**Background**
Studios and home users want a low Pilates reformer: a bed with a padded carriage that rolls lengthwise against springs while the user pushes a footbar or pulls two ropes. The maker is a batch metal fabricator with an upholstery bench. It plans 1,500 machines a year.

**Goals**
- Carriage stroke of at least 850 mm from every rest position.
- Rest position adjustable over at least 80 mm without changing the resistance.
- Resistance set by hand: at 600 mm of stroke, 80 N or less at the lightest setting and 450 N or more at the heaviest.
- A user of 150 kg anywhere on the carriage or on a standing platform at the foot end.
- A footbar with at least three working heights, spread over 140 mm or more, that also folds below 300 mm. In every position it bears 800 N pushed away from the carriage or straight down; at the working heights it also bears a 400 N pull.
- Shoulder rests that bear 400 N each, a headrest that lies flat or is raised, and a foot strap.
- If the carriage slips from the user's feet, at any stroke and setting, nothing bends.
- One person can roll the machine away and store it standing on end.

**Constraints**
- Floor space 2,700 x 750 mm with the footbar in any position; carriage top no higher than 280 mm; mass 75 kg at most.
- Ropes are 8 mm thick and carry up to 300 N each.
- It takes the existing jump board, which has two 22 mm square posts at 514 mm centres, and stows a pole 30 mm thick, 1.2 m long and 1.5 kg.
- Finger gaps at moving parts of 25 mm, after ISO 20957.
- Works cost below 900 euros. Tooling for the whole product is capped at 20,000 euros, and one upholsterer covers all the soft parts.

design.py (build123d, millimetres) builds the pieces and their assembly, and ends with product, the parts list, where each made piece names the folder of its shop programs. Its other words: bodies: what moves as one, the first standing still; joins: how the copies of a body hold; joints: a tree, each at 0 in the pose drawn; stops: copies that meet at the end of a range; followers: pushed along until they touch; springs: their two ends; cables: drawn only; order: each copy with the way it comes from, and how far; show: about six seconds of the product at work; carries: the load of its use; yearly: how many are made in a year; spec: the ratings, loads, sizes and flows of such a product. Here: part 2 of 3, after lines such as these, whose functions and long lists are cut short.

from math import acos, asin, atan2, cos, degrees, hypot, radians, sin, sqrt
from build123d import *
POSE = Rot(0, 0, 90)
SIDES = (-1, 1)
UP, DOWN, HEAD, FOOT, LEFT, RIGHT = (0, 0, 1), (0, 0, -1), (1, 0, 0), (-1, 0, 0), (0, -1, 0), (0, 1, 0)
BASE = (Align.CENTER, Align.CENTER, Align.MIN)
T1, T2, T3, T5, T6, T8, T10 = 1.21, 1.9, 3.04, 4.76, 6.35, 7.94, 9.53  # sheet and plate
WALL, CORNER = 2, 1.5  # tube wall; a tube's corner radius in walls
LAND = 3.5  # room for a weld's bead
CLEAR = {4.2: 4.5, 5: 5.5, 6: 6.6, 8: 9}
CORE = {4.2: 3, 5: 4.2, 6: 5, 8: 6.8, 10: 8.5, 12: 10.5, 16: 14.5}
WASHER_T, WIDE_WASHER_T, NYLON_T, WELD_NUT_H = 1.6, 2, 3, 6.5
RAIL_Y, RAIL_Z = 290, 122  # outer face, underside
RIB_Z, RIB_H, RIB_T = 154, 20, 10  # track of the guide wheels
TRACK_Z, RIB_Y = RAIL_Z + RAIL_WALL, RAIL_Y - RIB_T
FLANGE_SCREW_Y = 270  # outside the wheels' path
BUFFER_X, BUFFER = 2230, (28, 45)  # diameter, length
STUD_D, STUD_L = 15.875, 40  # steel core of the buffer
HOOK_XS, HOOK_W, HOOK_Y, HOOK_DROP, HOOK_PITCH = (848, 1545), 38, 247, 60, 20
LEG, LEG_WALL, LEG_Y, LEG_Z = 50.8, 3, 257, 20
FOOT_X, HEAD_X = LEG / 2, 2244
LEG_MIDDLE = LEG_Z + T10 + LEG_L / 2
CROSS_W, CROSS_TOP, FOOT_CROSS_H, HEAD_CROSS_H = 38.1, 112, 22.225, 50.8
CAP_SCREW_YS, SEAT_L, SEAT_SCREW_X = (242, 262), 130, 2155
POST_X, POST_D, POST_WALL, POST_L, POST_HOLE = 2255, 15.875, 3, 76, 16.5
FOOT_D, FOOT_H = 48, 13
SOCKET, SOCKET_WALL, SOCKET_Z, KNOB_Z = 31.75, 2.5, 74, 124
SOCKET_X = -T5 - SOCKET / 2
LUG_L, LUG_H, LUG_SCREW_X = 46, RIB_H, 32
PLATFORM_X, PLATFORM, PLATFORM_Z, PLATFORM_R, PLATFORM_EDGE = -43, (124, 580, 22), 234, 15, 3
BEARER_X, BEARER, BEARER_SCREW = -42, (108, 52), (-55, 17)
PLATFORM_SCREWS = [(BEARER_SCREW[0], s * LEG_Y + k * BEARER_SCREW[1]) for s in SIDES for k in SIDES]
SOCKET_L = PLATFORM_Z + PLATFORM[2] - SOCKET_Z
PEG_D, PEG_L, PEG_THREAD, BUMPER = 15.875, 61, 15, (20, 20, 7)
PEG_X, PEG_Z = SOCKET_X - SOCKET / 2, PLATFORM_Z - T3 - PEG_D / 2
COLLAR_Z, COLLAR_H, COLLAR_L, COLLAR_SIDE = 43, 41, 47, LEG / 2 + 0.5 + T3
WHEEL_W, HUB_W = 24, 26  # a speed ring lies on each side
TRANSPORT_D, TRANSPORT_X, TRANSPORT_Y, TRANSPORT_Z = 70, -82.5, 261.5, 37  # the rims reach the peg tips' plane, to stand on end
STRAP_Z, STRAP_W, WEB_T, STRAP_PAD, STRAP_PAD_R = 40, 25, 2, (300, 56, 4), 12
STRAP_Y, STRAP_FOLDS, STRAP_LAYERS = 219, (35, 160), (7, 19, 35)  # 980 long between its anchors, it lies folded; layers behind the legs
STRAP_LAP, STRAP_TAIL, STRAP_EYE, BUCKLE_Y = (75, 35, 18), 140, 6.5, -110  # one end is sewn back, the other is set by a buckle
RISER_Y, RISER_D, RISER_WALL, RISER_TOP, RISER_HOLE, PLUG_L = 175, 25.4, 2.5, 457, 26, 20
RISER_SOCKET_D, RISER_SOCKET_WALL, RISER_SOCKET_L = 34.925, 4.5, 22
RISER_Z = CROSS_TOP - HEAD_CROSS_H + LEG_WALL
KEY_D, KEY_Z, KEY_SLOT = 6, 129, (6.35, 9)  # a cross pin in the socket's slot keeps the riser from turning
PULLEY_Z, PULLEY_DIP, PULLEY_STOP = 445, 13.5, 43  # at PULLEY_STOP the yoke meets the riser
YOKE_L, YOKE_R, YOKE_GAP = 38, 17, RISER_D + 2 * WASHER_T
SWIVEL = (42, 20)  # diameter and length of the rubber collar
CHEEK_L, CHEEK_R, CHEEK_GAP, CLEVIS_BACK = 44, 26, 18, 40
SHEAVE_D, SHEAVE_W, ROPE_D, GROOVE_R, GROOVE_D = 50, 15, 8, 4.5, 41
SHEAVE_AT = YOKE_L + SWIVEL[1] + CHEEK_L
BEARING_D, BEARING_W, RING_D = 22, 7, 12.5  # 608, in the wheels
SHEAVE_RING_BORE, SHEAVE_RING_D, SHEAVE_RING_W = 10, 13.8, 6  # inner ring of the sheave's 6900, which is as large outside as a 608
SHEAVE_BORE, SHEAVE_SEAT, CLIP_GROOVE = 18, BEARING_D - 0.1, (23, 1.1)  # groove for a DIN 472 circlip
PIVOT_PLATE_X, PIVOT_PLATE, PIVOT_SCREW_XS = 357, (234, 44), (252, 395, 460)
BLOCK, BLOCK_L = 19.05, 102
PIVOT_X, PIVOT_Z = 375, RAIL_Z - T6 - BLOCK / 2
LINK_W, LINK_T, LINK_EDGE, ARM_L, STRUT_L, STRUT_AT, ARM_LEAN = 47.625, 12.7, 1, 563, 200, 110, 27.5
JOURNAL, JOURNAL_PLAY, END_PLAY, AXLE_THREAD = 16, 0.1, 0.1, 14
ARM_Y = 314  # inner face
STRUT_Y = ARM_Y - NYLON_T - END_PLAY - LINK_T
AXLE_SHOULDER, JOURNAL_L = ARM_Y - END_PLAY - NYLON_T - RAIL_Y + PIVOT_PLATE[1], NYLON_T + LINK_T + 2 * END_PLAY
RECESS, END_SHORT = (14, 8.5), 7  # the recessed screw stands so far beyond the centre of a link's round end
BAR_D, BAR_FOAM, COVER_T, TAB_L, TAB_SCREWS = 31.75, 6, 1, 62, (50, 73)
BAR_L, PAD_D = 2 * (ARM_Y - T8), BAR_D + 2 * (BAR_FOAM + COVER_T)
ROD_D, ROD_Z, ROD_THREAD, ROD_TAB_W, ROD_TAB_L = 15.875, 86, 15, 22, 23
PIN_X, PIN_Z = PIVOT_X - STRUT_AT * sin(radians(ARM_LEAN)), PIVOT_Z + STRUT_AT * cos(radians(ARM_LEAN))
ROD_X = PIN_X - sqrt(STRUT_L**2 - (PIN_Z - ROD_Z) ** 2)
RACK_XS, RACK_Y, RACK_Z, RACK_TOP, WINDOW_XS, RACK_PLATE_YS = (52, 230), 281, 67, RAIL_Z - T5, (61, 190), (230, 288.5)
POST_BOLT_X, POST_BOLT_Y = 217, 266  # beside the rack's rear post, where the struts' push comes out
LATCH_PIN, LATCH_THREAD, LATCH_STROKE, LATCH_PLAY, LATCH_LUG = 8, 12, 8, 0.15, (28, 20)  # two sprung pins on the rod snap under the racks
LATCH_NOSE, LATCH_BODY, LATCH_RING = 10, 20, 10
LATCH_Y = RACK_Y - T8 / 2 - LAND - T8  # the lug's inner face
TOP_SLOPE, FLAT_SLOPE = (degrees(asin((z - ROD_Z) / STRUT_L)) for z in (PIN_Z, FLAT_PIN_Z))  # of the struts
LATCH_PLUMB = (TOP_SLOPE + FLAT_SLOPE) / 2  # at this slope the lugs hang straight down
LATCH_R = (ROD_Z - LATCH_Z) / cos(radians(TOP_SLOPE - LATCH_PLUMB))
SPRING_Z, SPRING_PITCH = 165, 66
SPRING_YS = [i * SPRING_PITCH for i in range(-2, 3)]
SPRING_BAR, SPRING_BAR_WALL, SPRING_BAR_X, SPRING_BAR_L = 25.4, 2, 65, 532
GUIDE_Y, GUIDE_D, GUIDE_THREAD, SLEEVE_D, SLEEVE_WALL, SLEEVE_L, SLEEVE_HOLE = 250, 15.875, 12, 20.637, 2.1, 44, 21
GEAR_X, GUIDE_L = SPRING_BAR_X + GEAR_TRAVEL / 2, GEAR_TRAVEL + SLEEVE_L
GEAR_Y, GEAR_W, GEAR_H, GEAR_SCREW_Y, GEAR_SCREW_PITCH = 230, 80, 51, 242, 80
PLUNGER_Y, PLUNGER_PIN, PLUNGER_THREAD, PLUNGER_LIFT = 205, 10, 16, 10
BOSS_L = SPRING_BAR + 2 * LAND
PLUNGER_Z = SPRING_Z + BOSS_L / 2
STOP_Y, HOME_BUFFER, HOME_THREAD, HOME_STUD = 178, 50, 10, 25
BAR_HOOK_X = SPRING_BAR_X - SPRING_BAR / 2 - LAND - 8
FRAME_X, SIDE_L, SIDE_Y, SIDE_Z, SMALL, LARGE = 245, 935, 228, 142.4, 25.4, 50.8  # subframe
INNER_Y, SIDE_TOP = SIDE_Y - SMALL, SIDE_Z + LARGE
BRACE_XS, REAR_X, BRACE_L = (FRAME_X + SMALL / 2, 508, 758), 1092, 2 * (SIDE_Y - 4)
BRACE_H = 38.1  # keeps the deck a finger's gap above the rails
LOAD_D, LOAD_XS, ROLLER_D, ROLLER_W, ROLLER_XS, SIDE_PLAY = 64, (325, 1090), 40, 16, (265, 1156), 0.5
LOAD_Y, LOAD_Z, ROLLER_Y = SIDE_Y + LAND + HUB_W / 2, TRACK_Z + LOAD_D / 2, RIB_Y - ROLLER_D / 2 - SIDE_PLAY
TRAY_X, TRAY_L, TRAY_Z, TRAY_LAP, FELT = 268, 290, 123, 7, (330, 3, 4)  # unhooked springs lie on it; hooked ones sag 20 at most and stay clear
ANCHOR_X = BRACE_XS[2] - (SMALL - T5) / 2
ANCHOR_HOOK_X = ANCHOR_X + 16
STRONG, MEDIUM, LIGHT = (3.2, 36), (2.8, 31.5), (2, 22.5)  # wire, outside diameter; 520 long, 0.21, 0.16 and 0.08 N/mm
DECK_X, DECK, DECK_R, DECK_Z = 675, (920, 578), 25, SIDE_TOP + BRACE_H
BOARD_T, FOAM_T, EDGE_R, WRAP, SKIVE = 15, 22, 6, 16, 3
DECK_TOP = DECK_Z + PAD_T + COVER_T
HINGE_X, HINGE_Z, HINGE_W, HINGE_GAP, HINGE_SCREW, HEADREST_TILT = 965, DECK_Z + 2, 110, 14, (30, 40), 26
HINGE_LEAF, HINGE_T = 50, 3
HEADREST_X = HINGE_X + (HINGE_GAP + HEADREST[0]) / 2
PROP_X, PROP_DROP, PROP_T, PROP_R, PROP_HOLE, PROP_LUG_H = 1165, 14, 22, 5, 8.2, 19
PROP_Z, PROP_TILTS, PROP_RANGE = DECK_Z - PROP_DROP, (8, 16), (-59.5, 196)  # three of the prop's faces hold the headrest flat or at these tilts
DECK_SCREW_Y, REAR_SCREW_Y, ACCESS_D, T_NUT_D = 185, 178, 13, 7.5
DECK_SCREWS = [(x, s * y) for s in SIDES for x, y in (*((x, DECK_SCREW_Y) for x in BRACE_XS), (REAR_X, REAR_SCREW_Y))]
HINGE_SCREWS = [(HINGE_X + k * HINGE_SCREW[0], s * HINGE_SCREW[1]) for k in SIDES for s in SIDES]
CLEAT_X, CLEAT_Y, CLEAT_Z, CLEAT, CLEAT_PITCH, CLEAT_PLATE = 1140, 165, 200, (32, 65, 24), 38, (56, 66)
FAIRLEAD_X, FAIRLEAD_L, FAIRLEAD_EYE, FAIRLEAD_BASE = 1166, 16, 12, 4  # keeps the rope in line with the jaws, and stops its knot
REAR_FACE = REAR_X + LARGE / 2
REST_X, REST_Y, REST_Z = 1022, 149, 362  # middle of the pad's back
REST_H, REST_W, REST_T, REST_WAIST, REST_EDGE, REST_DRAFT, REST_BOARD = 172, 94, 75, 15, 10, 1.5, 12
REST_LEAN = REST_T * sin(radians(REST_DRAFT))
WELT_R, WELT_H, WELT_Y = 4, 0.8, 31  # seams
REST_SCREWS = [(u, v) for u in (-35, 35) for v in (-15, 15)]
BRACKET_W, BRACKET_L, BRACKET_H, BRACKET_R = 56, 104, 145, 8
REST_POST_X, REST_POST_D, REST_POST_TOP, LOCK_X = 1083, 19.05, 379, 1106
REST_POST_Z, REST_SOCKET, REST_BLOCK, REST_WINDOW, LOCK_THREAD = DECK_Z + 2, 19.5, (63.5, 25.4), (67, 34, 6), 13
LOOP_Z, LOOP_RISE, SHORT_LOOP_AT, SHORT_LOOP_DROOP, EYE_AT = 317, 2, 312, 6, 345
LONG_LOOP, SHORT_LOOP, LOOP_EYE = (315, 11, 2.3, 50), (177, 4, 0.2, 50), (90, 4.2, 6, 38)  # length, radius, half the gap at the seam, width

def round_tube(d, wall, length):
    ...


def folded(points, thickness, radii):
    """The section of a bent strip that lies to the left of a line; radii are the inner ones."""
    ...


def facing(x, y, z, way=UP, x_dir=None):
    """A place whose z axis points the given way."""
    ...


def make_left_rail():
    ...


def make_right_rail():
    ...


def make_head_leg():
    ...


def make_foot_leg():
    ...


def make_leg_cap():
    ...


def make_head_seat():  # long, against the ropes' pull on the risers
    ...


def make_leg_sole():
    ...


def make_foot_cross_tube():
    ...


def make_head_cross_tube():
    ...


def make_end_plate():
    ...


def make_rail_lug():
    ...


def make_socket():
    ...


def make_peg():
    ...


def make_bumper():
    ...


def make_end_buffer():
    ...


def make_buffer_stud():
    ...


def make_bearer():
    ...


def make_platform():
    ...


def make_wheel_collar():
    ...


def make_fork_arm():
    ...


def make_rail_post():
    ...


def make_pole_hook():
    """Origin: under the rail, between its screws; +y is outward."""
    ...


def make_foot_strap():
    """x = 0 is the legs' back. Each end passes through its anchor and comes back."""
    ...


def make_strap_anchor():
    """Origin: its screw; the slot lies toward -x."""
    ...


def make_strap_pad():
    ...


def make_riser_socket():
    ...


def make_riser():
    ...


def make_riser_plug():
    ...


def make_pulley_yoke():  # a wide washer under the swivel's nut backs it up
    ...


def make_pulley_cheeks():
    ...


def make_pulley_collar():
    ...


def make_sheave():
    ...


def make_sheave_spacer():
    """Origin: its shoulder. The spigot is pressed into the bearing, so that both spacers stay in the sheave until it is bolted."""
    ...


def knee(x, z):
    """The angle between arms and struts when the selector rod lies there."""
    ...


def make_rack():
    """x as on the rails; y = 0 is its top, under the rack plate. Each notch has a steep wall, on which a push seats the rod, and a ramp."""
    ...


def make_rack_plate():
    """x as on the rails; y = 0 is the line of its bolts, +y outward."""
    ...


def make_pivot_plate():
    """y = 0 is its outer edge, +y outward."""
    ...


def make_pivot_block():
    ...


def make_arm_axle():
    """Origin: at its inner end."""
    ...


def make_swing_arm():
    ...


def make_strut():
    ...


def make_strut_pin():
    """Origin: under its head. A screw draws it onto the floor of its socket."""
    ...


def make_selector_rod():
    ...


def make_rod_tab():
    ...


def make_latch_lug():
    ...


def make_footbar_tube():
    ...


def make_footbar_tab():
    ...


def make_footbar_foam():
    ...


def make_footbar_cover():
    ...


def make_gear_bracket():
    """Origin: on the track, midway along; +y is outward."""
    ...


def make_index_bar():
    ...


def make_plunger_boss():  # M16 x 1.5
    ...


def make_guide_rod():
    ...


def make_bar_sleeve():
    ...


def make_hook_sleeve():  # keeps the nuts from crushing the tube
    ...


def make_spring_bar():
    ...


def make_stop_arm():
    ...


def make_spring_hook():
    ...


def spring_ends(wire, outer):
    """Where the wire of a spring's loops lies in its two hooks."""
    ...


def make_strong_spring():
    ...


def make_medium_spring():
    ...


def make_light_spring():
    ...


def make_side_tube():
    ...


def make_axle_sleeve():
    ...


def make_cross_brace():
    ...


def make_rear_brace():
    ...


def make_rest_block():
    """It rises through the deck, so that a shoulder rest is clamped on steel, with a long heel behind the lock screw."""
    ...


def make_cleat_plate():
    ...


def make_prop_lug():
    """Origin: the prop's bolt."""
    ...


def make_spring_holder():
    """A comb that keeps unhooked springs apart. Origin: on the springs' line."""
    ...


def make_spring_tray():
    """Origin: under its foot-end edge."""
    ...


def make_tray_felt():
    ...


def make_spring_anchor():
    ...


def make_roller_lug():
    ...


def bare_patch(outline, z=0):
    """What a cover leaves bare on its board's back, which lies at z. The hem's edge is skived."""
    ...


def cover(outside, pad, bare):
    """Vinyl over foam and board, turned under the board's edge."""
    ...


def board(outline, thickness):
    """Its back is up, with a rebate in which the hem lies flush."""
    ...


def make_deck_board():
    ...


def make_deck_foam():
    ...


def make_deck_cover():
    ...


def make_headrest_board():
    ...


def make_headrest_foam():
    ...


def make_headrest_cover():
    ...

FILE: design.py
def make_headrest_prop():
    """A block with its pivot off centre: the farther the face that is turned up, the higher the headrest."""
    low, high = ((PROP_X - HINGE_X) * sin(a) + (HINGE_Z - PROP_Z) * cos(a) - (HINGE_Z - DECK_Z) for a in map(radians, PROP_TILTS))
    with BuildPart() as prop:
        with BuildSketch(), Locations((-PROP_DROP, PROP_DROP)):
            RectangleRounded(PROP_DROP + low, PROP_DROP + high, PROP_R, align=(Align.MIN, Align.MAX))
        extrude(amount=PROP_T)
        Hole(PROP_HOLE / 2)
    return prop.part

def rest_profile(inset, back):
    """The shoulder pad's side view, from z = back round its face: x is up, z toward the shoulder, z = 0 the board's front."""
    half, face = REST_H / 2 - inset, REST_T - inset
    root = half - REST_LEAN * back / REST_T
    with BuildLine(Plane.XZ) as profile:
        FilletPolyline((root, back), (half - REST_LEAN, face), (-10, face - REST_WAIST), (REST_LEAN - half, face), (-root, back), radius=(30 - inset, 120 + inset, 24 - inset))
    return profile.wire()


def rest_body(inset, back):
    side, profile = REST_W / 2 - inset, rest_profile(inset, back)
    with BuildPart() as body:
        extrude(Face(Wire([*profile.edges(), Edge.make_line(profile @ 1, profile @ 0)])), REST_W, both=True)
        with BuildSketch(Plane.YZ):
            Polygon((-side - REST_LEAN, -REST_T), (side + REST_LEAN, -REST_T), (side - REST_LEAN, REST_T), (REST_LEAN - side, REST_T), align=None)
        extrude(amount=REST_H, both=True, mode=Mode.INTERSECT)
        fillet(body.edges().filter_by(lambda e: abs(e.center().Y) > REST_W / 4 and e.center().Z > back + 1), REST_EDGE - inset)
    return body.part


def make_rest_foam():
    return rest_body(COVER_T, 0)


def rest_outline(inset):
    with BuildSketch() as outline:
        RectangleRounded(REST_H - 2 * inset - 2, REST_W - 2 * inset - 2, REST_EDGE - COVER_T)
    return outline.sketch


def welted(inset, back):
    """The shoulder pad with the raised seams of its side panels."""
    with BuildPart() as pad:
        add(rest_body(inset, back))
        for side in SIDES:
            seam = Pos(0, side * WELT_Y, 0) * rest_profile(WELT_R - WELT_H, 2 * WELT_R - REST_BOARD)
            with BuildSketch(Plane(seam ^ 0)):
                Circle(WELT_R - inset)
            sweep(path=seam)
            with Locations(seam @ 0, seam @ 1):
                Sphere(WELT_R - inset - 0.1)
    return pad.part


def rest_pad():
    return welted(COVER_T, COVER_T - REST_BOARD)


def make_rest_cover():
    return cover(welted(0, -REST_BOARD), rest_pad(), bare_patch(rest_outline, -REST_BOARD))


def make_rest_board():
    with BuildPart() as ply:
        add(board(rest_outline, REST_BOARD))
        with Locations(*REST_SCREWS):
            Hole(CORE[4.2] / 2)
    return ply.part


def make_rest_bracket():
    """Origin: on the deck, under the pad's back."""
    with BuildPart() as bracket:
        with BuildSketch(Plane.XZ):
            add(folded([(0, BRACKET_H), (0, 0), (BRACKET_L, 0)], T6, [BRACKET_R]))
        extrude(amount=BRACKET_W / 2, both=True)
        fillet(bracket.edges().filter_by(Axis.X).group_by(Axis.Z)[-1] + bracket.edges().filter_by(Axis.Z).group_by(Axis.X)[-1], 10)
        with Locations(*[facing(0, v, REST_Z + u - DECK_TOP, FOOT) for u, v in REST_SCREWS]):
            Hole(CLEAR[4.2] / 2)
        for x, d in ((REST_POST_X, REST_POST_D + 0.3), (LOCK_X, CLEAR[6])):
            with Locations((x - REST_X, 0)):
                Hole(d / 2)
    return bracket.part


def make_rest_post():
    with BuildPart() as post:
        Cylinder(REST_POST_D / 2, REST_POST_TOP - REST_POST_Z, align=BASE)
        chamfer(post.edges().filter_by(GeomType.CIRCLE), 1.5)
    return post.part


def loop(length, radius, gap, width):
    """Webbing folded round the origin; its ends come together at x = length."""
    close = degrees(atan2(radius - gap, length))
    with BuildPart() as webbing:
        with BuildSketch():
            with BuildLine():
                bend = CenterArc((0, 0), radius + WEB_T, 90 - close, 180 + 2 * close)
                Line(bend @ 0 - (bend % 0) * length, bend @ 0)
                Line(bend @ 1, bend @ 1 + (bend % 1) * length)
                offset(amount=WEB_T, side=Side.LEFT)
            make_face()
        extrude(amount=width / 2, both=True)
    return webbing.part


def make_long_loop():
    return loop(*LONG_LOOP)


def make_short_loop():
    return loop(*SHORT_LOOP)


def make_loop_eye():
    return loop(*LOOP_EYE)


# ---------------------------------------------------------------- bought parts
def hexagon(flats, height, z=0, mode=Mode.ADD):
    with BuildSketch(Plane.XY.offset(z)) as outline:
        RegularPolygon(flats / 2, 6, major_radius=False)
    extrude(outline.sketch, height, mode=mode)


def button_screw(d, length):
    """ISO 7380; 4.2 is a pan-head tapping screw."""
    head, height, key = {4.2: (8, 3.4, 2.5), 5: (9.5, 2.75, 3), 6: (10.5, 3.3, 4), 8: (14, 4.4, 5)}[d]
    with BuildPart() as screw:
        with BuildSketch(Plane.XZ):
            with BuildLine():
                edge = Polyline((0.6 * key, height), (0, height), (0, -length), (d / 2, -length), (d / 2, 0), (head / 2, 0), (head / 2, height / 5))
                RadiusArc(edge @ 0, edge @ 1, head / 2)
            make_face()
        revolve(axis=Axis.Z)
        hexagon(key, height, height / 3, Mode.SUBTRACT)
    return screw.part


def cap_screw(length):
    """ISO 4762 M8."""
    with BuildPart() as screw:
        Cylinder(6.5, 8, align=BASE)
        Cylinder(4, length, align=(Align.CENTER, Align.CENTER, Align.MAX))
        hexagon(6, 4, 4, Mode.SUBTRACT)
    return screw.part


def hex_bolt(length):
    """ISO 4017 M8."""
    with BuildPart() as bolt:
        hexagon(13, 5.3)
        Cylinder(4, length, align=(Align.CENTER, Align.CENTER, Align.MAX))
    return bolt.part


def nut(d, flats, height, collar=0):
    with BuildPart() as body:
        hexagon(flats, height)
        if collar:
            Cylinder(0.45 * flats, height + collar, align=BASE)
        Hole(d / 2)
    return body.part


def make_dome_nut():
    with BuildPart() as body:
        hexagon(13, 6.4)
        Cylinder(6.15, 16, align=BASE)
        fillet(body.edges().sort_by(Axis.Z)[-1], 6)
        Cylinder(4, 9.6, align=BASE, mode=Mode.SUBTRACT)
    return body.part


def make_t_nut():
    with BuildPart() as body:
        Cylinder(9.5, 1.2, align=BASE)
        Cylinder(T_NUT_D / 2, 9, align=(Align.CENTER, Align.CENTER, Align.MAX))
        Hole(3)
    return body.part


def skate_wheel(d, edge):
    """Tyre and spoked hub, with the seats of two 608 bearings."""
    with BuildPart() as wheel:
        Cylinder(d / 2, WHEEL_W)
        fillet(wheel.edges().filter_by(GeomType.CIRCLE), edge)
        faces = [facing(0, 0, s * WHEEL_W / 2, (0, 0, s)) for s in SIDES]
        with BuildSketch(*map(Plane, faces)):
            Circle(20)
            Circle(13, mode=Mode.SUBTRACT)
        extrude(amount=-3, mode=Mode.SUBTRACT)
        with PolarLocations(16.5, 8):
            Hole(3)
        with Locations(*faces):
            CounterBoreHole(SHEAVE_BORE / 2, BEARING_D / 2 + 0.05, BEARING_W + 0.05)
    return wheel.part


def make_guide_wheel():
    with BuildPart() as wheel:
        Cylinder(ROLLER_D / 2, ROLLER_W - 2)
        fillet(wheel.edges().filter_by(GeomType.CIRCLE), 1)
        Hole(RING_D / 2 + 0.05)
    return wheel.part


def make_wheel_core():
    """A skate wheel's two bearings, with the spacer between them and the speed rings outside."""
    with BuildPart() as core:
        Cylinder(RING_D / 2, HUB_W)
        with Locations(*[(0, 0, s * (WHEEL_W - BEARING_W) / 2) for s in SIDES]):
            Cylinder(BEARING_D / 2, BEARING_W)
        Hole(4)
    return core.part


def make_circlip():
    with BuildPart() as clip:
        with BuildSketch():
            Circle(CLIP_GROOVE[0] / 2)
            Circle(CLIP_GROOVE[0] / 2 - 2.5, mode=Mode.SUBTRACT)
            Rectangle(BEARING_D, 4, align=(Align.MIN, Align.CENTER), mode=Mode.SUBTRACT)
        extrude(amount=1)
    return clip.part


def make_home_buffer():
    with BuildPart() as buffer:
        Cylinder(HOME_BUFFER / 2, HOME_BUFFER, align=BASE)
        Cylinder(HOME_THREAD / 2, HOME_STUD, align=(Align.CENTER, Align.CENTER, Align.MAX))
    return buffer.part


def make_foot():
    with BuildPart() as foot:
        Cylinder(FOOT_D / 2, FOOT_H, align=BASE)
        fillet(foot.edges().filter_by(GeomType.CIRCLE), 4)
        Cylinder(5, FOOT_H + 22, align=BASE)
    return foot.part


def star_knob(stud):
    """Origin: its boss's face; the stud points to -z."""
    with BuildPart() as knob:
        with BuildSketch(Plane.XY.offset(9)) as star:
            Circle(26)
            with PolarLocations(31, 7):
                Circle(8, mode=Mode.SUBTRACT)
            fillet(star.vertices(), 4)
        extrude(amount=17)
        fillet(knob.edges().group_by(Axis.Z)[-1], 3)
        Cylinder(10, 9, align=BASE)
        Cylinder(4, stud, align=(Align.CENTER, Align.CENTER, Align.MAX))
    return knob.part

def make_socket_bush():
    bore = SOCKET - 2 * SOCKET_WALL
    with BuildPart() as bush:
        with BuildSketch():
            RectangleRounded(36, 36, 6)
        extrude(amount=2)
        with BuildSketch():
            RectangleRounded(bore, bore, 2)
        extrude(amount=-25)
        Box(22.6, 22.6, 60, mode=Mode.SUBTRACT)
    return bush.part


def make_riser_cap():
    with BuildPart() as cap:
        Cylinder(RISER_D / 2, 4, align=BASE)
        fillet(cap.edges().sort_by(Axis.Z)[-1], 3)
        Cylinder(RISER_D / 2 - RISER_WALL - 1.5, 7, align=(Align.CENTER, Align.CENTER, Align.MAX))
        with Locations((0, 0, -3), (0, 0, -6)):
            Cylinder(RISER_D / 2 - RISER_WALL + 0.02, 0.8)  # ribs, as squeezed in the tube
    return cap.part


def plunger_body(flats, height, thread, nose, pin):
    """Origin: under its hexagon; the thread points to -z."""
    with BuildPart() as body:
        hexagon(flats, height)
        Cylinder(thread / 2, nose, align=(Align.CENTER, Align.CENTER, Align.MAX))
        Hole(pin / 2 + 0.03)
    return body.part


def make_plunger_pin():
    with BuildPart() as pin:
        with Locations((0, 0, 8)):
            Cylinder(PLUNGER_PIN / 2, 8 + BOSS_L + PLUNGER_LIFT, align=(Align.CENTER, Align.CENTER, Align.MAX))
            Cylinder(7, 6, align=BASE)
        with Locations((0, 0, 23)):
            Sphere(12.5)
    return pin.part

def make_latch_pin():
    with BuildPart() as pin:
        with Locations((0, 0, LATCH_BODY)):
            Cylinder(LATCH_PIN / 2, LATCH_BODY + LATCH_NOSE + LATCH_STROKE, align=(Align.CENTER, Align.CENTER, Align.MAX))
            chamfer(pin.edges().sort_by(Axis.Z)[0], 1)
            Cylinder(5, 6, align=BASE)
        with Locations((0, 0, LATCH_BODY + 3 + LATCH_RING)):
            Torus(LATCH_RING, 1.2, rotation=(0, 90, 0))
    return pin.part


def make_buckle():
    """Round both layers of the strap, which run along y; its cam lies between them."""
    with BuildPart() as buckle:
        Box(STRAP_EYE + 2 * WEB_T + 4, 30, STRAP_W + 7)
        fillet(buckle.edges().filter_by(Axis.Y), 2)
        with GridLocations(STRAP_EYE + WEB_T, 0, 2, 1):
            Box(WEB_T, 30, STRAP_W + 2, mode=Mode.SUBTRACT)
    return buckle.part


def make_fairlead():
    with BuildPart() as eye:
        with BuildSketch():
            RectangleRounded(FAIRLEAD_L - 4, CLEAT_PITCH + 12, 5)
        extrude(amount=FAIRLEAD_BASE)
        with GridLocations(0, CLEAT_PITCH, 1, 2):
            Hole(CLEAR[5] / 2)
        with BuildSketch(Plane.XY.offset(CLEAT[2] / 2)), Locations((0, FAIRLEAD_EYE / 2)):
            RectangleRounded(FAIRLEAD_L, 5.5, 2.5, align=(Align.CENTER, Align.MIN))
        revolve(axis=Axis((0, 0, CLEAT[2] / 2), HEAD))
    return eye.part


def make_cleat():
    cam = (CLEAT[1] - ROPE_D) / 2
    with BuildPart() as cleat:
        with BuildSketch():
            RectangleRounded(*CLEAT[:2], 13)
        extrude(amount=6)
        with GridLocations(0, cam + ROPE_D, 1, 2):
            Cylinder(cam / 2, CLEAT[2], align=BASE)
        with GridLocations(0, CLEAT_PITCH, 1, 2):
            Hole(CLEAR[5] / 2)
    return cleat.part


def hinge_leaf(way):
    """Origin: on the hinge's axis. way: -1 for the deck's leaf, with the outer knuckles and the pin."""
    middle = DECK_Z - HINGE_Z - HINGE_T / 2
    knuckles, width = ([(0, 0)], 59) if way > 0 else ([(0, s * 42.5) for s in SIDES], 25)
    with BuildPart() as leaf:
        with Locations((way * (HINGE_LEAF + HINGE_GAP / 2) / 2, 0, middle)):
            Box(HINGE_LEAF - HINGE_GAP / 2, HINGE_W, HINGE_T)
        with Locations(*knuckles):
            Cylinder(6, width, rotation=(90, 0, 0))
            with Locations((way * 5, 0, middle)):
                Box(10, width, HINGE_T)
        Cylinder(2.5 + 0.05 * (way > 0), HINGE_W, rotation=(90, 0, 0), mode=Mode.SUBTRACT if way > 0 else Mode.ADD)
        with Locations((way * HINGE_SCREW[0], 0)), GridLocations(0, 2 * HINGE_SCREW[1], 1, 2):
            Hole(CLEAR[6] / 2)
    return leaf.part


def make_lock_screw():
    with BuildPart() as screw:
        Cylinder(8, 9, align=BASE)
        fillet(screw.edges().sort_by(Axis.Z)[-1], 3)
        Cylinder(3, 16, align=(Align.CENTER, Align.CENTER, Align.MAX))
    return screw.part


# ---------------------------------------------------------------- places
ARM_WAY = (-sin(radians(ARM_LEAN)), 0, cos(radians(ARM_LEAN)))
STRUT_WAY = ((ROD_X - PIN_X) / STRUT_L, 0, (ROD_Z - PIN_Z) / STRUT_L)
ROPE_WAY = (-cos(radians(PULLEY_DIP)), 0, -sin(radians(PULLEY_DIP)))
FLIP, TURN = Rot(180, 0, 0), Rot(0, 0, 180)


def on_arm(side, along, out=0):
    return facing(PIVOT_X, side * ARM_Y, PIVOT_Z, (0, side, 0), ARM_WAY) * Pos(along, 0, out)


def on_strut(side, along, out=0):
    return facing(PIN_X, side * STRUT_Y, PIN_Z, (0, side, 0), STRUT_WAY) * Pos(along, 0, out)


def on_latch(side, along=0):
    """On a lug's inner face: x points from the rod to the latch, z inward."""
    swing = radians(TOP_SLOPE - LATCH_PLUMB)
    return facing(ROD_X, side * LATCH_Y, ROD_Z, (0, -side, 0), (sin(swing), 0, -cos(swing))) * Pos(along, 0, 0)


def on_pulley(side, along, across=0):
    """x points along the rope to the carriage, z to the left."""
    return facing(HEAD_X, side * RISER_Y, PULLEY_Z, LEFT, ROPE_WAY) * Pos(along, 0, across)


def on_rest(side):
    return facing(REST_X - REST_BOARD, side * REST_Y, REST_Z, FOOT, UP)


def on_loop(side):
    return Pos(REST_POST_X, side * REST_Y, LOOP_Z) * Rot(0, -LOOP_RISE, 0)


if __name__ == "__main__":
    left_rail, right_rail, foot_leg, head_leg = make_left_rail(), make_right_rail(), make_foot_leg(), make_head_leg()
    m8 = {length: button_screw(8, length) for length in (12, 16, 20, 35, 45, 70, 90)}
    m6 = {length: button_screw(6, length) for length in (12, 16, 25, 50)}
    m5 = {length: button_screw(5, length) for length in (10, 30)}
    tapping = {length: button_screw(4.2, length) for length in (16, 19)}
    lock_nut, thin_nut, dome_nut, recessed = nut(8, 13, 6.8, 2.4), nut(8, 13, 4), make_dome_nut(), cap_screw(16)
    washer, wide_washer, nylon = round_tube(16, 3.8, WASHER_T), round_tube(24, 7.8, WIDE_WASHER_T), round_tube(30, 6.5, NYLON_T)
    hook, weld_nut, hub, t_nut = make_spring_hook(), nut(8, 14, WELD_NUT_H), make_wheel_core(), make_t_nut()
    legs = [(x, s * LEG_Y) for x in (FOOT_X, HEAD_X) for s in SIDES]
    leg_screws = [*((FOOT_X, s * y) for s in SIDES for y in CAP_SCREW_YS), *((SEAT_SCREW_X, s * FLANGE_SCREW_Y) for s in SIDES)]
    loads = [(x, s) for s in SIDES for x in LOAD_XS]
    rollers = [(x, s) for s in SIDES for x in ROLLER_XS]
    gear_screws = [(GEAR_X + k * GEAR_SCREW_PITCH / 2, s * GEAR_SCREW_Y) for s in SIDES for k in SIDES]
    fork_y, lug_z, sleeve_x, prop_y = TRANSPORT_Y + HUB_W / 2 + T5 / 2, RIB_Z + ROLLER_W / 2, SPRING_BAR_X - BOSS_L / 2, PROP_T / 2 + WASHER_T
    across = Rot(0, -90, 0)

    assembly = Compound(children=[
        Pos(0, -RAIL_Y, RAIL_Z) * left_rail,  # Left rail
        Pos(0, RAIL_Y, RAIL_Z) * right_rail,  # Right rail
        *[Pos(x, y, LEG_MIDDLE) * foot_leg for x, y in legs[:2]],  # Foot leg
        *[Pos(x, y, LEG_MIDDLE) * head_leg for x, y in legs[2:]],  # Head leg
        *[facing(FOOT_X, s * LEG_Y, RAIL_Z - T8 / 2, (0, 0, s), HEAD) * make_leg_cap() for s in SIDES],  # Leg cap
        *[facing(HEAD_X, s * LEG_Y, RAIL_Z - T8 / 2, (0, 0, s), HEAD) * make_head_seat() for s in SIDES],  # Head seat
        *[Pos(x, y, LEG_Z) * make_leg_sole() for x, y in legs],  # Leg sole
        *[Pos(x, y, 0) * make_foot() for x, y in legs],  # Foot
        *[Pos(x, y, LEG_Z - 5) * nut(10, 16, 5) for x, y in legs],  # Foot nut
        Pos(FOOT_X, 0, CROSS_TOP - FOOT_CROSS_H / 2) * make_foot_cross_tube(),  # Foot cross tube
        Pos(HEAD_X, 0, CROSS_TOP - HEAD_CROSS_H / 2) * make_head_cross_tube(),  # Head cross tube
        *[facing(-T5, s * LEG_Y, RAIL_Z, HEAD, RIGHT) * make_end_plate() for s in SIDES],  # End plate
        *[facing(0, s * RIB_Y, RIB_Z, (0, -s, 0), HEAD) * make_rail_lug() for s in SIDES],  # Rail lug
        *[facing(LUG_SCREW_X, s * RAIL_Y, RIB_Z, (0, s, 0)) * m8[20] for s in SIDES],  # Web screw
        *[Pos(x, y, TRACK_Z) * washer for x, y in leg_screws],  # Leg washer
        *[Pos(x, y, TRACK_Z + WASHER_T) * hex_bolt(16) for x, y in leg_screws],  # Leg screw
        *[Pos(POST_X, s * LEG_Y, TRACK_Z) * make_rail_post() for s in SIDES],  # Rail post
        *[Pos(POST_X, s * LEG_Y, TRACK_Z + POST_L) * m8[90] for s in SIDES],  # Post screw
        *[facing(BUFFER_X, s * RIB_Y, RIB_Z, (0, -s, 0)) * make_end_buffer() for s in SIDES],  # End buffer
        *[facing(BUFFER_X, s * RIB_Y, RIB_Z, (0, -s, 0)) * make_buffer_stud() for s in SIDES],  # Buffer stud
        *[facing(BUFFER_X, s * (RIB_Y - STUD_L), RIB_Z, (0, -s, 0)) * m6[50] for s in SIDES],  # Buffer screw
        *[Pos(SOCKET_X, s * LEG_Y, SOCKET_Z) * make_socket() for s in SIDES],  # Socket
        *[Pos(SOCKET_X, s * LEG_Y, SOCKET_Z + SOCKET_L) * make_socket_bush() for s in SIDES],  # Socket bush
        *[facing(PEG_X, s * LEG_Y, KNOB_Z, FOOT) * weld_nut for s in SIDES],  # Weld nut
        *[facing(PEG_X - WELD_NUT_H, s * LEG_Y, KNOB_Z, FOOT) * star_knob(20) for s in SIDES],  # Socket knob
        *[facing(PEG_X, s * LEG_Y, PEG_Z, FOOT) * make_peg() for s in SIDES],  # Peg
        *[facing(PEG_X - PEG_L, s * LEG_Y, PEG_Z, FOOT) * make_bumper() for s in SIDES],  # Bumper
        *[facing(PEG_X - PEG_L - BUMPER[1] + BUMPER[2], s * LEG_Y, PEG_Z, FOOT) * m6[25] for s in SIDES],  # Bumper screw
        *[Pos(BEARER_X, s * LEG_Y, PLATFORM_Z - T3) * make_bearer() for s in SIDES],  # Bearer
        Pos(PLATFORM_X, 0, PLATFORM_Z) * make_platform(),  # Platform
        *[facing(x, y, PLATFORM_Z - T3, DOWN) * tapping[19] for x, y in PLATFORM_SCREWS],  # Platform screw
        *[Pos(0, s * LEG_Y, COLLAR_Z) * make_wheel_collar() for s in SIDES],  # Wheel collar
        *[facing(FOOT_X, s * LEG_Y - COLLAR_SIDE, COLLAR_Z, LEFT) * m8[70] for s in SIDES],  # Collar bolt
        *[facing(FOOT_X, s * LEG_Y + COLLAR_SIDE, COLLAR_Z, RIGHT) * lock_nut for s in SIDES],  # Collar nut
        *[facing(TRANSPORT_X, s * fork_y + T5 / 2, TRANSPORT_Z, LEFT, HEAD) * make_fork_arm() for s in SIDES],  # Fork arm
        *[facing(TRANSPORT_X, s * TRANSPORT_Y, TRANSPORT_Z, LEFT) * skate_wheel(TRANSPORT_D, 11) for s in SIDES],  # Transport wheel
        *[facing(TRANSPORT_X, s * TRANSPORT_Y, TRANSPORT_Z, LEFT) * hub for s in SIDES],  # Transport wheel core
        *[facing(TRANSPORT_X, s * (fork_y + T5 / 2), TRANSPORT_Z, (0, s, 0)) * m8[45] for s in SIDES],  # Fork bolt
        *[facing(TRANSPORT_X, s * (TRANSPORT_Y - HUB_W / 2), TRANSPORT_Z, (0, -s, 0)) * lock_nut for s in SIDES],  # Fork nut
        *[Pos(x, -FLANGE_SCREW_Y, RAIL_Z) * TURN * make_pole_hook() for x in HOOK_XS],  # Pole hook
        *[Pos(x + k * HOOK_PITCH / 2, -FLANGE_SCREW_Y, TRACK_Z) * m5[10] for x in HOOK_XS for k in SIDES],  # Pole hook screw
        Pos(LEG, 0, STRAP_Z) * make_foot_strap(),  # Foot strap
        facing(LEG + STRAP_LAYERS[2] - WEB_T + 0.2, 0, STRAP_Z - 4, FOOT, RIGHT) * make_strap_pad(),  # Strap pad
        Pos(LEG + STRAP_LAYERS[0] - WEB_T - STRAP_EYE / 2, BUCKLE_Y, STRAP_Z) * make_buckle(),  # Strap buckle
        *[facing(LEG - LEG_WALL, s * LEG_Y, STRAP_Z, FOOT) * weld_nut for s in SIDES],  # Weld nut
        *[facing(LEG, s * LEG_Y, STRAP_Z, HEAD, (0, s, 0)) * make_strap_anchor() for s in SIDES],  # Strap anchor
        *[facing(LEG + T3, s * LEG_Y, STRAP_Z, HEAD) * m8[16] for s in SIDES],  # Strap screw

        *[Pos(HEAD_X, s * RISER_Y, CROSS_TOP) * make_riser_socket() for s in SIDES],  # Riser socket
        *[Pos(HEAD_X, s * RISER_Y, RISER_Z) * make_riser() for s in SIDES],  # Riser
        *[Pos(HEAD_X, s * RISER_Y, RISER_Z + LAND) * make_riser_plug() for s in SIDES],  # Riser plug
        *[facing(HEAD_X, s * RISER_Y, KEY_Z, LEFT) * Cylinder(KEY_D / 2, RISER_SOCKET_D) for s in SIDES],  # Riser pin
        *[Pos(HEAD_X, s * RISER_Y, RISER_TOP) * make_riser_cap() for s in SIDES],  # Riser cap
        *[facing(HEAD_X, s * RISER_Y, RISER_Z - LEG_WALL, DOWN) * star_knob(20) for s in SIDES],  # Riser knob
        *[on_pulley(s, 0, z) * washer for s in SIDES for z in (RISER_D / 2, -YOKE_GAP / 2)],  # Yoke washer
        *[on_pulley(s, 0, YOKE_GAP / 2 + T2) * m8[45] for s in SIDES],  # Yoke bolt
        *[on_pulley(s, 0, -YOKE_GAP / 2 - T2) * FLIP * lock_nut for s in SIDES],  # Yoke nut
        *[on_pulley(s, YOKE_L) * Rot(90, 0, 180) * make_pulley_yoke() for s in SIDES],  # Pulley yoke
        *[on_pulley(s, YOKE_L + SWIVEL[1]) * across * make_pulley_collar() for s in SIDES],  # Pulley collar
        *[on_pulley(s, YOKE_L + SWIVEL[1]) * Rot(90, 0, 0) * make_pulley_cheeks() for s in SIDES],  # Pulley cheeks
        *[on_pulley(s, YOKE_L + SWIVEL[1] + T2) * across * FLIP * m8[35] for s in SIDES],  # Swivel bolt
        *[on_pulley(s, YOKE_L - T2) * across * wide_washer for s in SIDES],  # Swivel washer
        *[on_pulley(s, YOKE_L - T2 - WIDE_WASHER_T) * across * lock_nut for s in SIDES],  # Swivel nut
        *[on_pulley(s, SHEAVE_AT) * make_sheave() for s in SIDES],  # Sheave
        *[on_pulley(s, SHEAVE_AT, -SHEAVE_RING_W / 2) * round_tube(BEARING_D, 4.05, SHEAVE_RING_W) for s in SIDES],  # Bearing outer ring
        *[on_pulley(s, SHEAVE_AT, -SHEAVE_RING_W / 2) * round_tube(SHEAVE_RING_D, (SHEAVE_RING_D - SHEAVE_RING_BORE) / 2, SHEAVE_RING_W) for s in SIDES],  # Bearing inner ring
        *[on_pulley(s, SHEAVE_AT, SHEAVE_RING_W / 2) * make_circlip() for s in SIDES],  # Circlip
        *[on_pulley(s, SHEAVE_AT) * facing(0, 0, k * SHEAVE_RING_W / 2, (0, 0, k)) * make_sheave_spacer() for s in SIDES for k in (1, -1)],  # Sheave spacer
        *[on_pulley(s, SHEAVE_AT, CHEEK_GAP / 2 + T2) * m8[35] for s in SIDES],  # Sheave bolt
        *[on_pulley(s, SHEAVE_AT, -CHEEK_GAP / 2 - T2) * FLIP * lock_nut for s in SIDES],  # Sheave nut

        *[facing(0, s * RACK_Y, RACK_TOP, LEFT, HEAD) * make_rack() for s in SIDES],  # Rack
        *[facing(0, s * GEAR_SCREW_Y, RAIL_Z - T5 / 2, (0, 0, s), HEAD) * make_rack_plate() for s in SIDES],  # Rack plate
        *[facing(x, y, RACK_TOP, DOWN) * m8[20] for x, y in gear_screws],  # Rack bolt
        *[Pos(x, y, TRACK_Z + T3) * weld_nut for x, y in gear_screws],  # Weld nut
        *[facing(POST_BOLT_X, s * POST_BOLT_Y, RACK_TOP, DOWN) * m8[20] for s in SIDES],  # Rack post bolt

        *[Pos(POST_BOLT_X, s * POST_BOLT_Y, TRACK_Z) * lock_nut for s in SIDES],  # Rack post nut
        *[facing(PIVOT_PLATE_X, s * RAIL_Y, RAIL_Z - T6 / 2, (0, 0, s), HEAD) * make_pivot_plate() for s in SIDES],  # Pivot plate
        *[Pos(x, s * FLANGE_SCREW_Y, TRACK_Z) * m6[12] for s in SIDES for x in PIVOT_SCREW_XS],  # Pivot plate screw
        *[Pos(PIVOT_X - (BLOCK + BLOCK_L) / 2, s * FLANGE_SCREW_Y, PIVOT_Z) * make_pivot_block() for s in SIDES],  # Pivot block
        *[on_arm(s, 0, -END_PLAY - NYLON_T - AXLE_SHOULDER) * make_arm_axle() for s in SIDES],  # Arm axle
        *[on_arm(s, 0, -END_PLAY - NYLON_T) * nylon for s in SIDES],  # Axle nylon washer

        *[on_arm(s, 0, LINK_T + END_PLAY) * wide_washer for s in SIDES],  # Axle washer
        *[on_arm(s, 0, LINK_T + END_PLAY + WIDE_WASHER_T) * m8[12] for s in SIDES],  # Axle screw
        *[on_arm(s, 0) * make_swing_arm() for s in SIDES],  # Swing arm
        *[on_arm(s, STRUT_AT, -NYLON_T) * nylon for s in SIDES],  # Strut nylon washer
        *[on_arm(s, STRUT_AT, -JOURNAL_L) * make_strut_pin() for s in SIDES],  # Strut pin
        *[on_arm(s, STRUT_AT, LINK_T) * m6[12] for s in SIDES],  # Strut screw
        on_arm(1, ARM_L - END_SHORT, -T8 - BAR_L) * make_footbar_tube(),  # Footbar tube
        on_arm(1, ARM_L - END_SHORT, -ARM_Y) * make_footbar_foam(),  # Footbar foam
        on_arm(1, ARM_L - END_SHORT, -ARM_Y) * TURN * make_footbar_cover(),  # Footbar cover
        *[on_arm(s, ARM_L, -T8) * TURN * make_footbar_tab() for s in SIDES],  # Footbar tab
        *[on_arm(s, ARM_L, LINK_T - RECESS[1]) * recessed for s in SIDES],  # Footbar screw
        *[on_arm(s, ARM_L - x, -T8 - WASHER_T) * washer for s in SIDES for x in TAB_SCREWS],  # Tab washer
        *[on_arm(s, ARM_L - x, -T8 - WASHER_T) * FLIP * m8[20] for s in SIDES for x in TAB_SCREWS],  # Tab screw
        *[on_strut(s, 0) * make_strut() for s in SIDES],  # Strut
        on_strut(1, STRUT_L, -STRUT_Y) * make_selector_rod(),  # Selector rod
        *[on_strut(s, STRUT_L, -T5) * TURN * make_rod_tab() for s in SIDES],  # Rod tab
        *[on_strut(s, STRUT_L, LINK_T - RECESS[1]) * cap_screw(20) for s in SIDES],  # Rod screw
        *[on_strut(s, STRUT_L - ROD_TAB_L, -T5) * FLIP * m8[16] for s in SIDES],  # Rod tab screw
        *[on_latch(s) * FLIP * make_latch_lug() for s in SIDES],  # Latch lug
        *[on_latch(s, LATCH_R) * plunger_body(14, LATCH_BODY, LATCH_THREAD, LATCH_NOSE, LATCH_PIN) for s in SIDES],  # Latch body
        *[on_latch(s, LATCH_R) * make_latch_pin() for s in SIDES],  # Latch pin

        *[facing(GEAR_X, s * GEAR_Y, TRACK_Z, UP, (s, 0, 0)) * make_gear_bracket() for s in SIDES],  # Gear bracket
        *[Pos(GEAR_X, s * PLUNGER_Y, TRACK_Z + T3) * make_index_bar() for s in SIDES],  # Index bar
        *[facing(GEAR_X, s * GUIDE_Y, SPRING_Z, HEAD) * make_guide_rod() for s in SIDES],  # Guide rod
        *[facing(GEAR_X + k * (GUIDE_L / 2 + T3), s * GUIDE_Y, SPRING_Z, (k, 0, 0)) * m6[12] for k in SIDES for s in SIDES],  # Guide rod screw
        Pos(SPRING_BAR_X, 0, SPRING_Z) * make_spring_bar(),  # Spring bar
        *[facing(SPRING_BAR_X - SLEEVE_L / 2, s * GUIDE_Y, SPRING_Z, HEAD) * make_bar_sleeve() for s in SIDES],  # Bar sleeve
        *[facing(sleeve_x, y, SPRING_Z, HEAD) * make_hook_sleeve() for y in SPRING_YS],  # Hook sleeve
        *[facing(SPRING_BAR_X + SPRING_BAR / 2, s * STOP_Y, SPRING_Z, HEAD) * make_stop_arm() for s in SIDES],  # Stop arm
        *[facing(FRAME_X - HOME_BUFFER, s * STOP_Y, SPRING_Z, HEAD) * make_home_buffer() for s in SIDES],  # Home buffer
        *[Pos(SPRING_BAR_X, s * PLUNGER_Y, PLUNGER_Z - BOSS_L) * make_plunger_boss() for s in SIDES],  # Plunger boss
        *[Pos(SPRING_BAR_X, s * PLUNGER_Y, PLUNGER_Z) * plunger_body(19, 8, PLUNGER_THREAD, BOSS_L, PLUNGER_PIN) for s in SIDES],  # Plunger body
        *[Pos(SPRING_BAR_X, s * PLUNGER_Y, PLUNGER_Z) * make_plunger_pin() for s in SIDES],  # Plunger pin
        *[Pos(BAR_HOOK_X, y, SPRING_Z) * hook for y in SPRING_YS],  # Spring hook
        *[facing(SPRING_BAR_X + SPRING_BAR / 2 + LAND, y, SPRING_Z, HEAD) * thin_nut for y in SPRING_YS],  # Hook nut
        *[facing(sleeve_x, y, SPRING_Z, FOOT) * dome_nut for y in SPRING_YS[::4]],  # Blue nut
        *[facing(sleeve_x, y, SPRING_Z, FOOT) * dome_nut for y in SPRING_YS[1::2]],  # Red nut
        facing(sleeve_x, 0, SPRING_Z, FOOT) * dome_nut,  # Green nut
        *[facing(spring_ends(*LIGHT)[0], y, SPRING_Z, HEAD, RIGHT) * make_light_spring() for y in SPRING_YS[::4]],  # Light spring
        *[facing(spring_ends(*MEDIUM)[0], y, SPRING_Z, HEAD, RIGHT) * make_medium_spring() for y in SPRING_YS[1::2]],  # Medium spring
        facing(spring_ends(*STRONG)[0], 0, SPRING_Z, HEAD, RIGHT) * make_strong_spring(),  # Strong spring

        *[Pos(FRAME_X, s * (SIDE_Y - SMALL / 2), SIDE_Z + LARGE / 2) * make_side_tube() for s in SIDES],  # Side tube
        *[facing(x, s * (INNER_Y - LAND), LOAD_Z, (0, s, 0)) * make_axle_sleeve() for x, s in loads],  # Axle sleeve
        *[Pos(x, 0, SIDE_TOP + BRACE_H / 2) * make_cross_brace() for x in BRACE_XS],  # Cross brace
        Pos(REAR_X, 0, SIDE_TOP + BRACE_H / 2) * make_rear_brace(),  # Rear brace
        *[Pos(REAR_X, s * REST_Y, DECK_Z) * make_rest_block() for s in SIDES],  # Rest block
        *[Pos(REAR_FACE, s * CLEAT_Y, CLEAT_Z) * make_cleat_plate() for s in SIDES],  # Cleat plate
        facing(PROP_X, prop_y + T5, PROP_Z, LEFT, HEAD) * make_prop_lug(),  # Prop lug
        facing(FRAME_X, 0, SPRING_Z, HEAD, RIGHT) * make_spring_holder(),  # Spring holder
        Pos(TRAY_X, 0, TRAY_Z) * make_spring_tray(),  # Spring tray
        Pos(TRAY_X, 0, TRAY_Z + T1) * make_tray_felt(),  # Tray felt
        facing(ANCHOR_X, 0, SIDE_Z + LARGE / 2, HEAD, RIGHT) * make_spring_anchor(),  # Spring anchor
        *[Pos(ANCHOR_HOOK_X, y, SPRING_Z) * TURN * hook for y in SPRING_YS],  # Spring hook
        *[facing(ANCHOR_X - T5 / 2, y, SPRING_Z, FOOT) * thin_nut for y in SPRING_YS],  # Hook nut
        *[facing(ANCHOR_X + T5 / 2, y, SPRING_Z, HEAD) * lock_nut for y in SPRING_YS],  # Anchor nut
        *[facing(x, s * LOAD_Y, LOAD_Z, LEFT) * skate_wheel(LOAD_D, 5) for x, s in loads],  # Load wheel
        *[facing(x, s * LOAD_Y, LOAD_Z, LEFT) * hub for x, s in loads],  # Load wheel core
        *[facing(x, s * (LOAD_Y + HUB_W / 2), LOAD_Z, (0, s, 0)) * cap_screw(70) for x, s in loads],  # Load wheel bolt
        *[facing(x, s * (INNER_Y - LAND), LOAD_Z, (0, -s, 0)) * lock_nut for x, s in loads],  # Load wheel nut
        *[facing(x, s * SIDE_Y, lug_z, UP, (s, 0, 0)) * make_roller_lug() for x, s in rollers],  # Roller lug
        *[Pos(x, s * ROLLER_Y, RIB_Z) * make_guide_wheel() for x, s in rollers],  # Guide wheel
        *[Pos(x, s * ROLLER_Y, lug_z - ROLLER_W) * round_tube(RING_D, 2.25, ROLLER_W) for x, s in rollers],  # Guide wheel core
        *[facing(x, s * ROLLER_Y, lug_z - ROLLER_W, DOWN) * hex_bolt(35) for x, s in rollers],  # Guide wheel bolt
        *[Pos(x, s * ROLLER_Y, lug_z + T5) * washer for x, s in rollers],  # Guide wheel washer
        *[Pos(x, s * ROLLER_Y, lug_z + T5 + WASHER_T) * lock_nut for x, s in rollers],  # Guide wheel nut
        Pos(DECK_X, 0, DECK_Z + BOARD_T) * FLIP * make_deck_board(),  # Deck board
        Pos(DECK_X, 0, DECK_Z + BOARD_T) * make_deck_foam(),  # Deck foam
        Pos(DECK_X, 0, DECK_Z) * make_deck_cover(),  # Deck cover
        *[Pos(x, y, DECK_Z + BOARD_T) * t_nut for x, y in DECK_SCREWS + HINGE_SCREWS],  # T-nut
        *[facing(x, y, DECK_Z - WALL, DOWN) * m6[16] for x, y in DECK_SCREWS],  # Deck screw
        *[Pos(CLEAT_X, s * CLEAT_Y, CLEAT_Z) * FLIP * make_cleat() for s in SIDES],  # Cleat
        *[facing(CLEAT_X, s * CLEAT_Y + k * CLEAT_PITCH / 2, CLEAT_Z - CLEAT[2], DOWN) * m5[30] for s in SIDES for k in SIDES],  # Cleat screw
        *[Pos(FAIRLEAD_X, s * CLEAT_Y, CLEAT_Z) * FLIP * make_fairlead() for s in SIDES],  # Fairlead
        *[facing(FAIRLEAD_X, s * CLEAT_Y + k * CLEAT_PITCH / 2, CLEAT_Z - FAIRLEAD_BASE, DOWN) * m5[10] for s in SIDES for k in SIDES],  # Fairlead screw
        Pos(HINGE_X, 0, HINGE_Z) * hinge_leaf(-1),  # Fixed hinge leaf
        Pos(HINGE_X, 0, HINGE_Z) * hinge_leaf(1),  # Moving hinge leaf
        *[facing(x, y, DECK_Z - HINGE_T, DOWN) * m6[16] for x, y in HINGE_SCREWS],  # Hinge screw
        Pos(HEADREST_X, 0, DECK_Z + BOARD_T) * FLIP * make_headrest_board(),  # Headrest board
        Pos(HEADREST_X, 0, DECK_Z + BOARD_T) * make_headrest_foam(),  # Headrest foam
        Pos(HEADREST_X, 0, DECK_Z) * make_headrest_cover(),  # Headrest cover
        facing(PROP_X, PROP_T / 2, PROP_Z, LEFT, HEAD) * make_headrest_prop(),  # Headrest prop
        *[facing(PROP_X, s * PROP_T / 2, PROP_Z, (0, s, 0)) * washer for s in SIDES],  # Prop washer
        facing(PROP_X, -prop_y, PROP_Z, LEFT) * m8[45],  # Prop bolt
        facing(PROP_X, prop_y + T5, PROP_Z, RIGHT) * lock_nut,  # Prop nut
        *[Pos(REST_X, s * REST_Y, DECK_TOP) * make_rest_bracket() for s in SIDES],  # Rest bracket
        *[Pos(REST_POST_X, s * REST_Y, REST_POST_Z) * make_rest_post() for s in SIDES],  # Rest post
        *[Pos(LOCK_X, s * REST_Y, DECK_TOP + T6) * make_lock_screw() for s in SIDES],  # Lock screw
        *[on_rest(s) * FLIP * make_rest_board() for s in SIDES],  # Rest board
        *[on_rest(s) * make_rest_foam() for s in SIDES],  # Rest foam
        *[on_rest(s) * make_rest_cover() for s in SIDES],  # Rest cover
        *[facing(REST_X + T6, s * REST_Y + v, REST_Z + u, HEAD) * tapping[16] for s in SIDES for u, v in REST_SCREWS],  # Rest screw
        *[on_loop(s) * make_long_loop() for s in SIDES],  # Long loop
        *[on_loop(s) * Pos(SHORT_LOOP_AT, 0, 0) * Rot(0, -SHORT_LOOP_DROOP, 0) * Pos(-SHORT_LOOP[0], 0, 0) * make_short_loop() for s in SIDES],  # Short loop
        *[on_loop(s) * Pos(EYE_AT, 0, 0) * TURN * make_loop_eye() for s in SIDES],  # Loop eye
    ])
    assembly.locate(POSE)


# ---------------------------------------------------------------- product
def copies(name, *numbers):
    return [f"{name}-{n}" for n in numbers]


def every(count, *names):
    return [f"{name}-{n}" for name in names for n in range(1, count + 1)]


def put(way, travel, *names):
    return {"put": list(names), "from": way, "travel": travel}


def from_outside(name, travel, each=1, outward=1):
    """A step for the left copies and one for the right ones; outward -1 brings them from between the rails."""
    return [put((0, s * outward, 0), travel, *copies(name, *range(1 + i * each, 1 + (i + 1) * each))) for i, s in enumerate(SIDES)]


def into_channel(name, lift, each=1):
    """Brought in from between the rails, then down."""
    return [{"put": step["put"], "path": [(0, 0, lift), tuple(110 * v for v in step["from"])]} for step in from_outside(name, 0, each, -1)]


def paired(kind, first, second, each=1):
    """Joins on both sides: each copies of the first piece to one of the second."""
    return [[f"{first}-{n + 1}", f"{second}-{n // each + 1}", kind] for n in range(2 * each)]


def to_one(kind, first, count, second):
    return [[copy, second, kind] for copy in every(count, first)]


def group(name, first, *steps):
    return {"group": name, "steps": [{"put": [first]}, *steps]}


def point(place):
    return tuple(place.position)


def posed(item):
    if isinstance(item, dict):
        return {key: posed(value) for key, value in item.items()}
    if isinstance(item, tuple) and len(item) == 3:
        return [round(v, 6) for v in (POSE * Pos(item)).position]
    return [posed(value) for value in item] if isinstance(item, list) else item


def back(way):
    return tuple(-v for v in way)


def carriage_at(stroke):
    """The stroke, with the turns of the wheels that go with it."""
    turns = {"stroke": stroke}
    for s, _, n in FOUR:
        turns |= {f"load wheel {n}": round(degrees(2 * stroke / LOAD_D)), f"guide wheel {n}": round(-s * degrees(2 * stroke / ROLLER_D))}
    return turns


def latches_at(stroke):
    return {"latch 1": stroke, "latch 2": stroke}


def struts_at(x, z):
    return knee(x, z) - knee(ROD_X, ROD_Z)
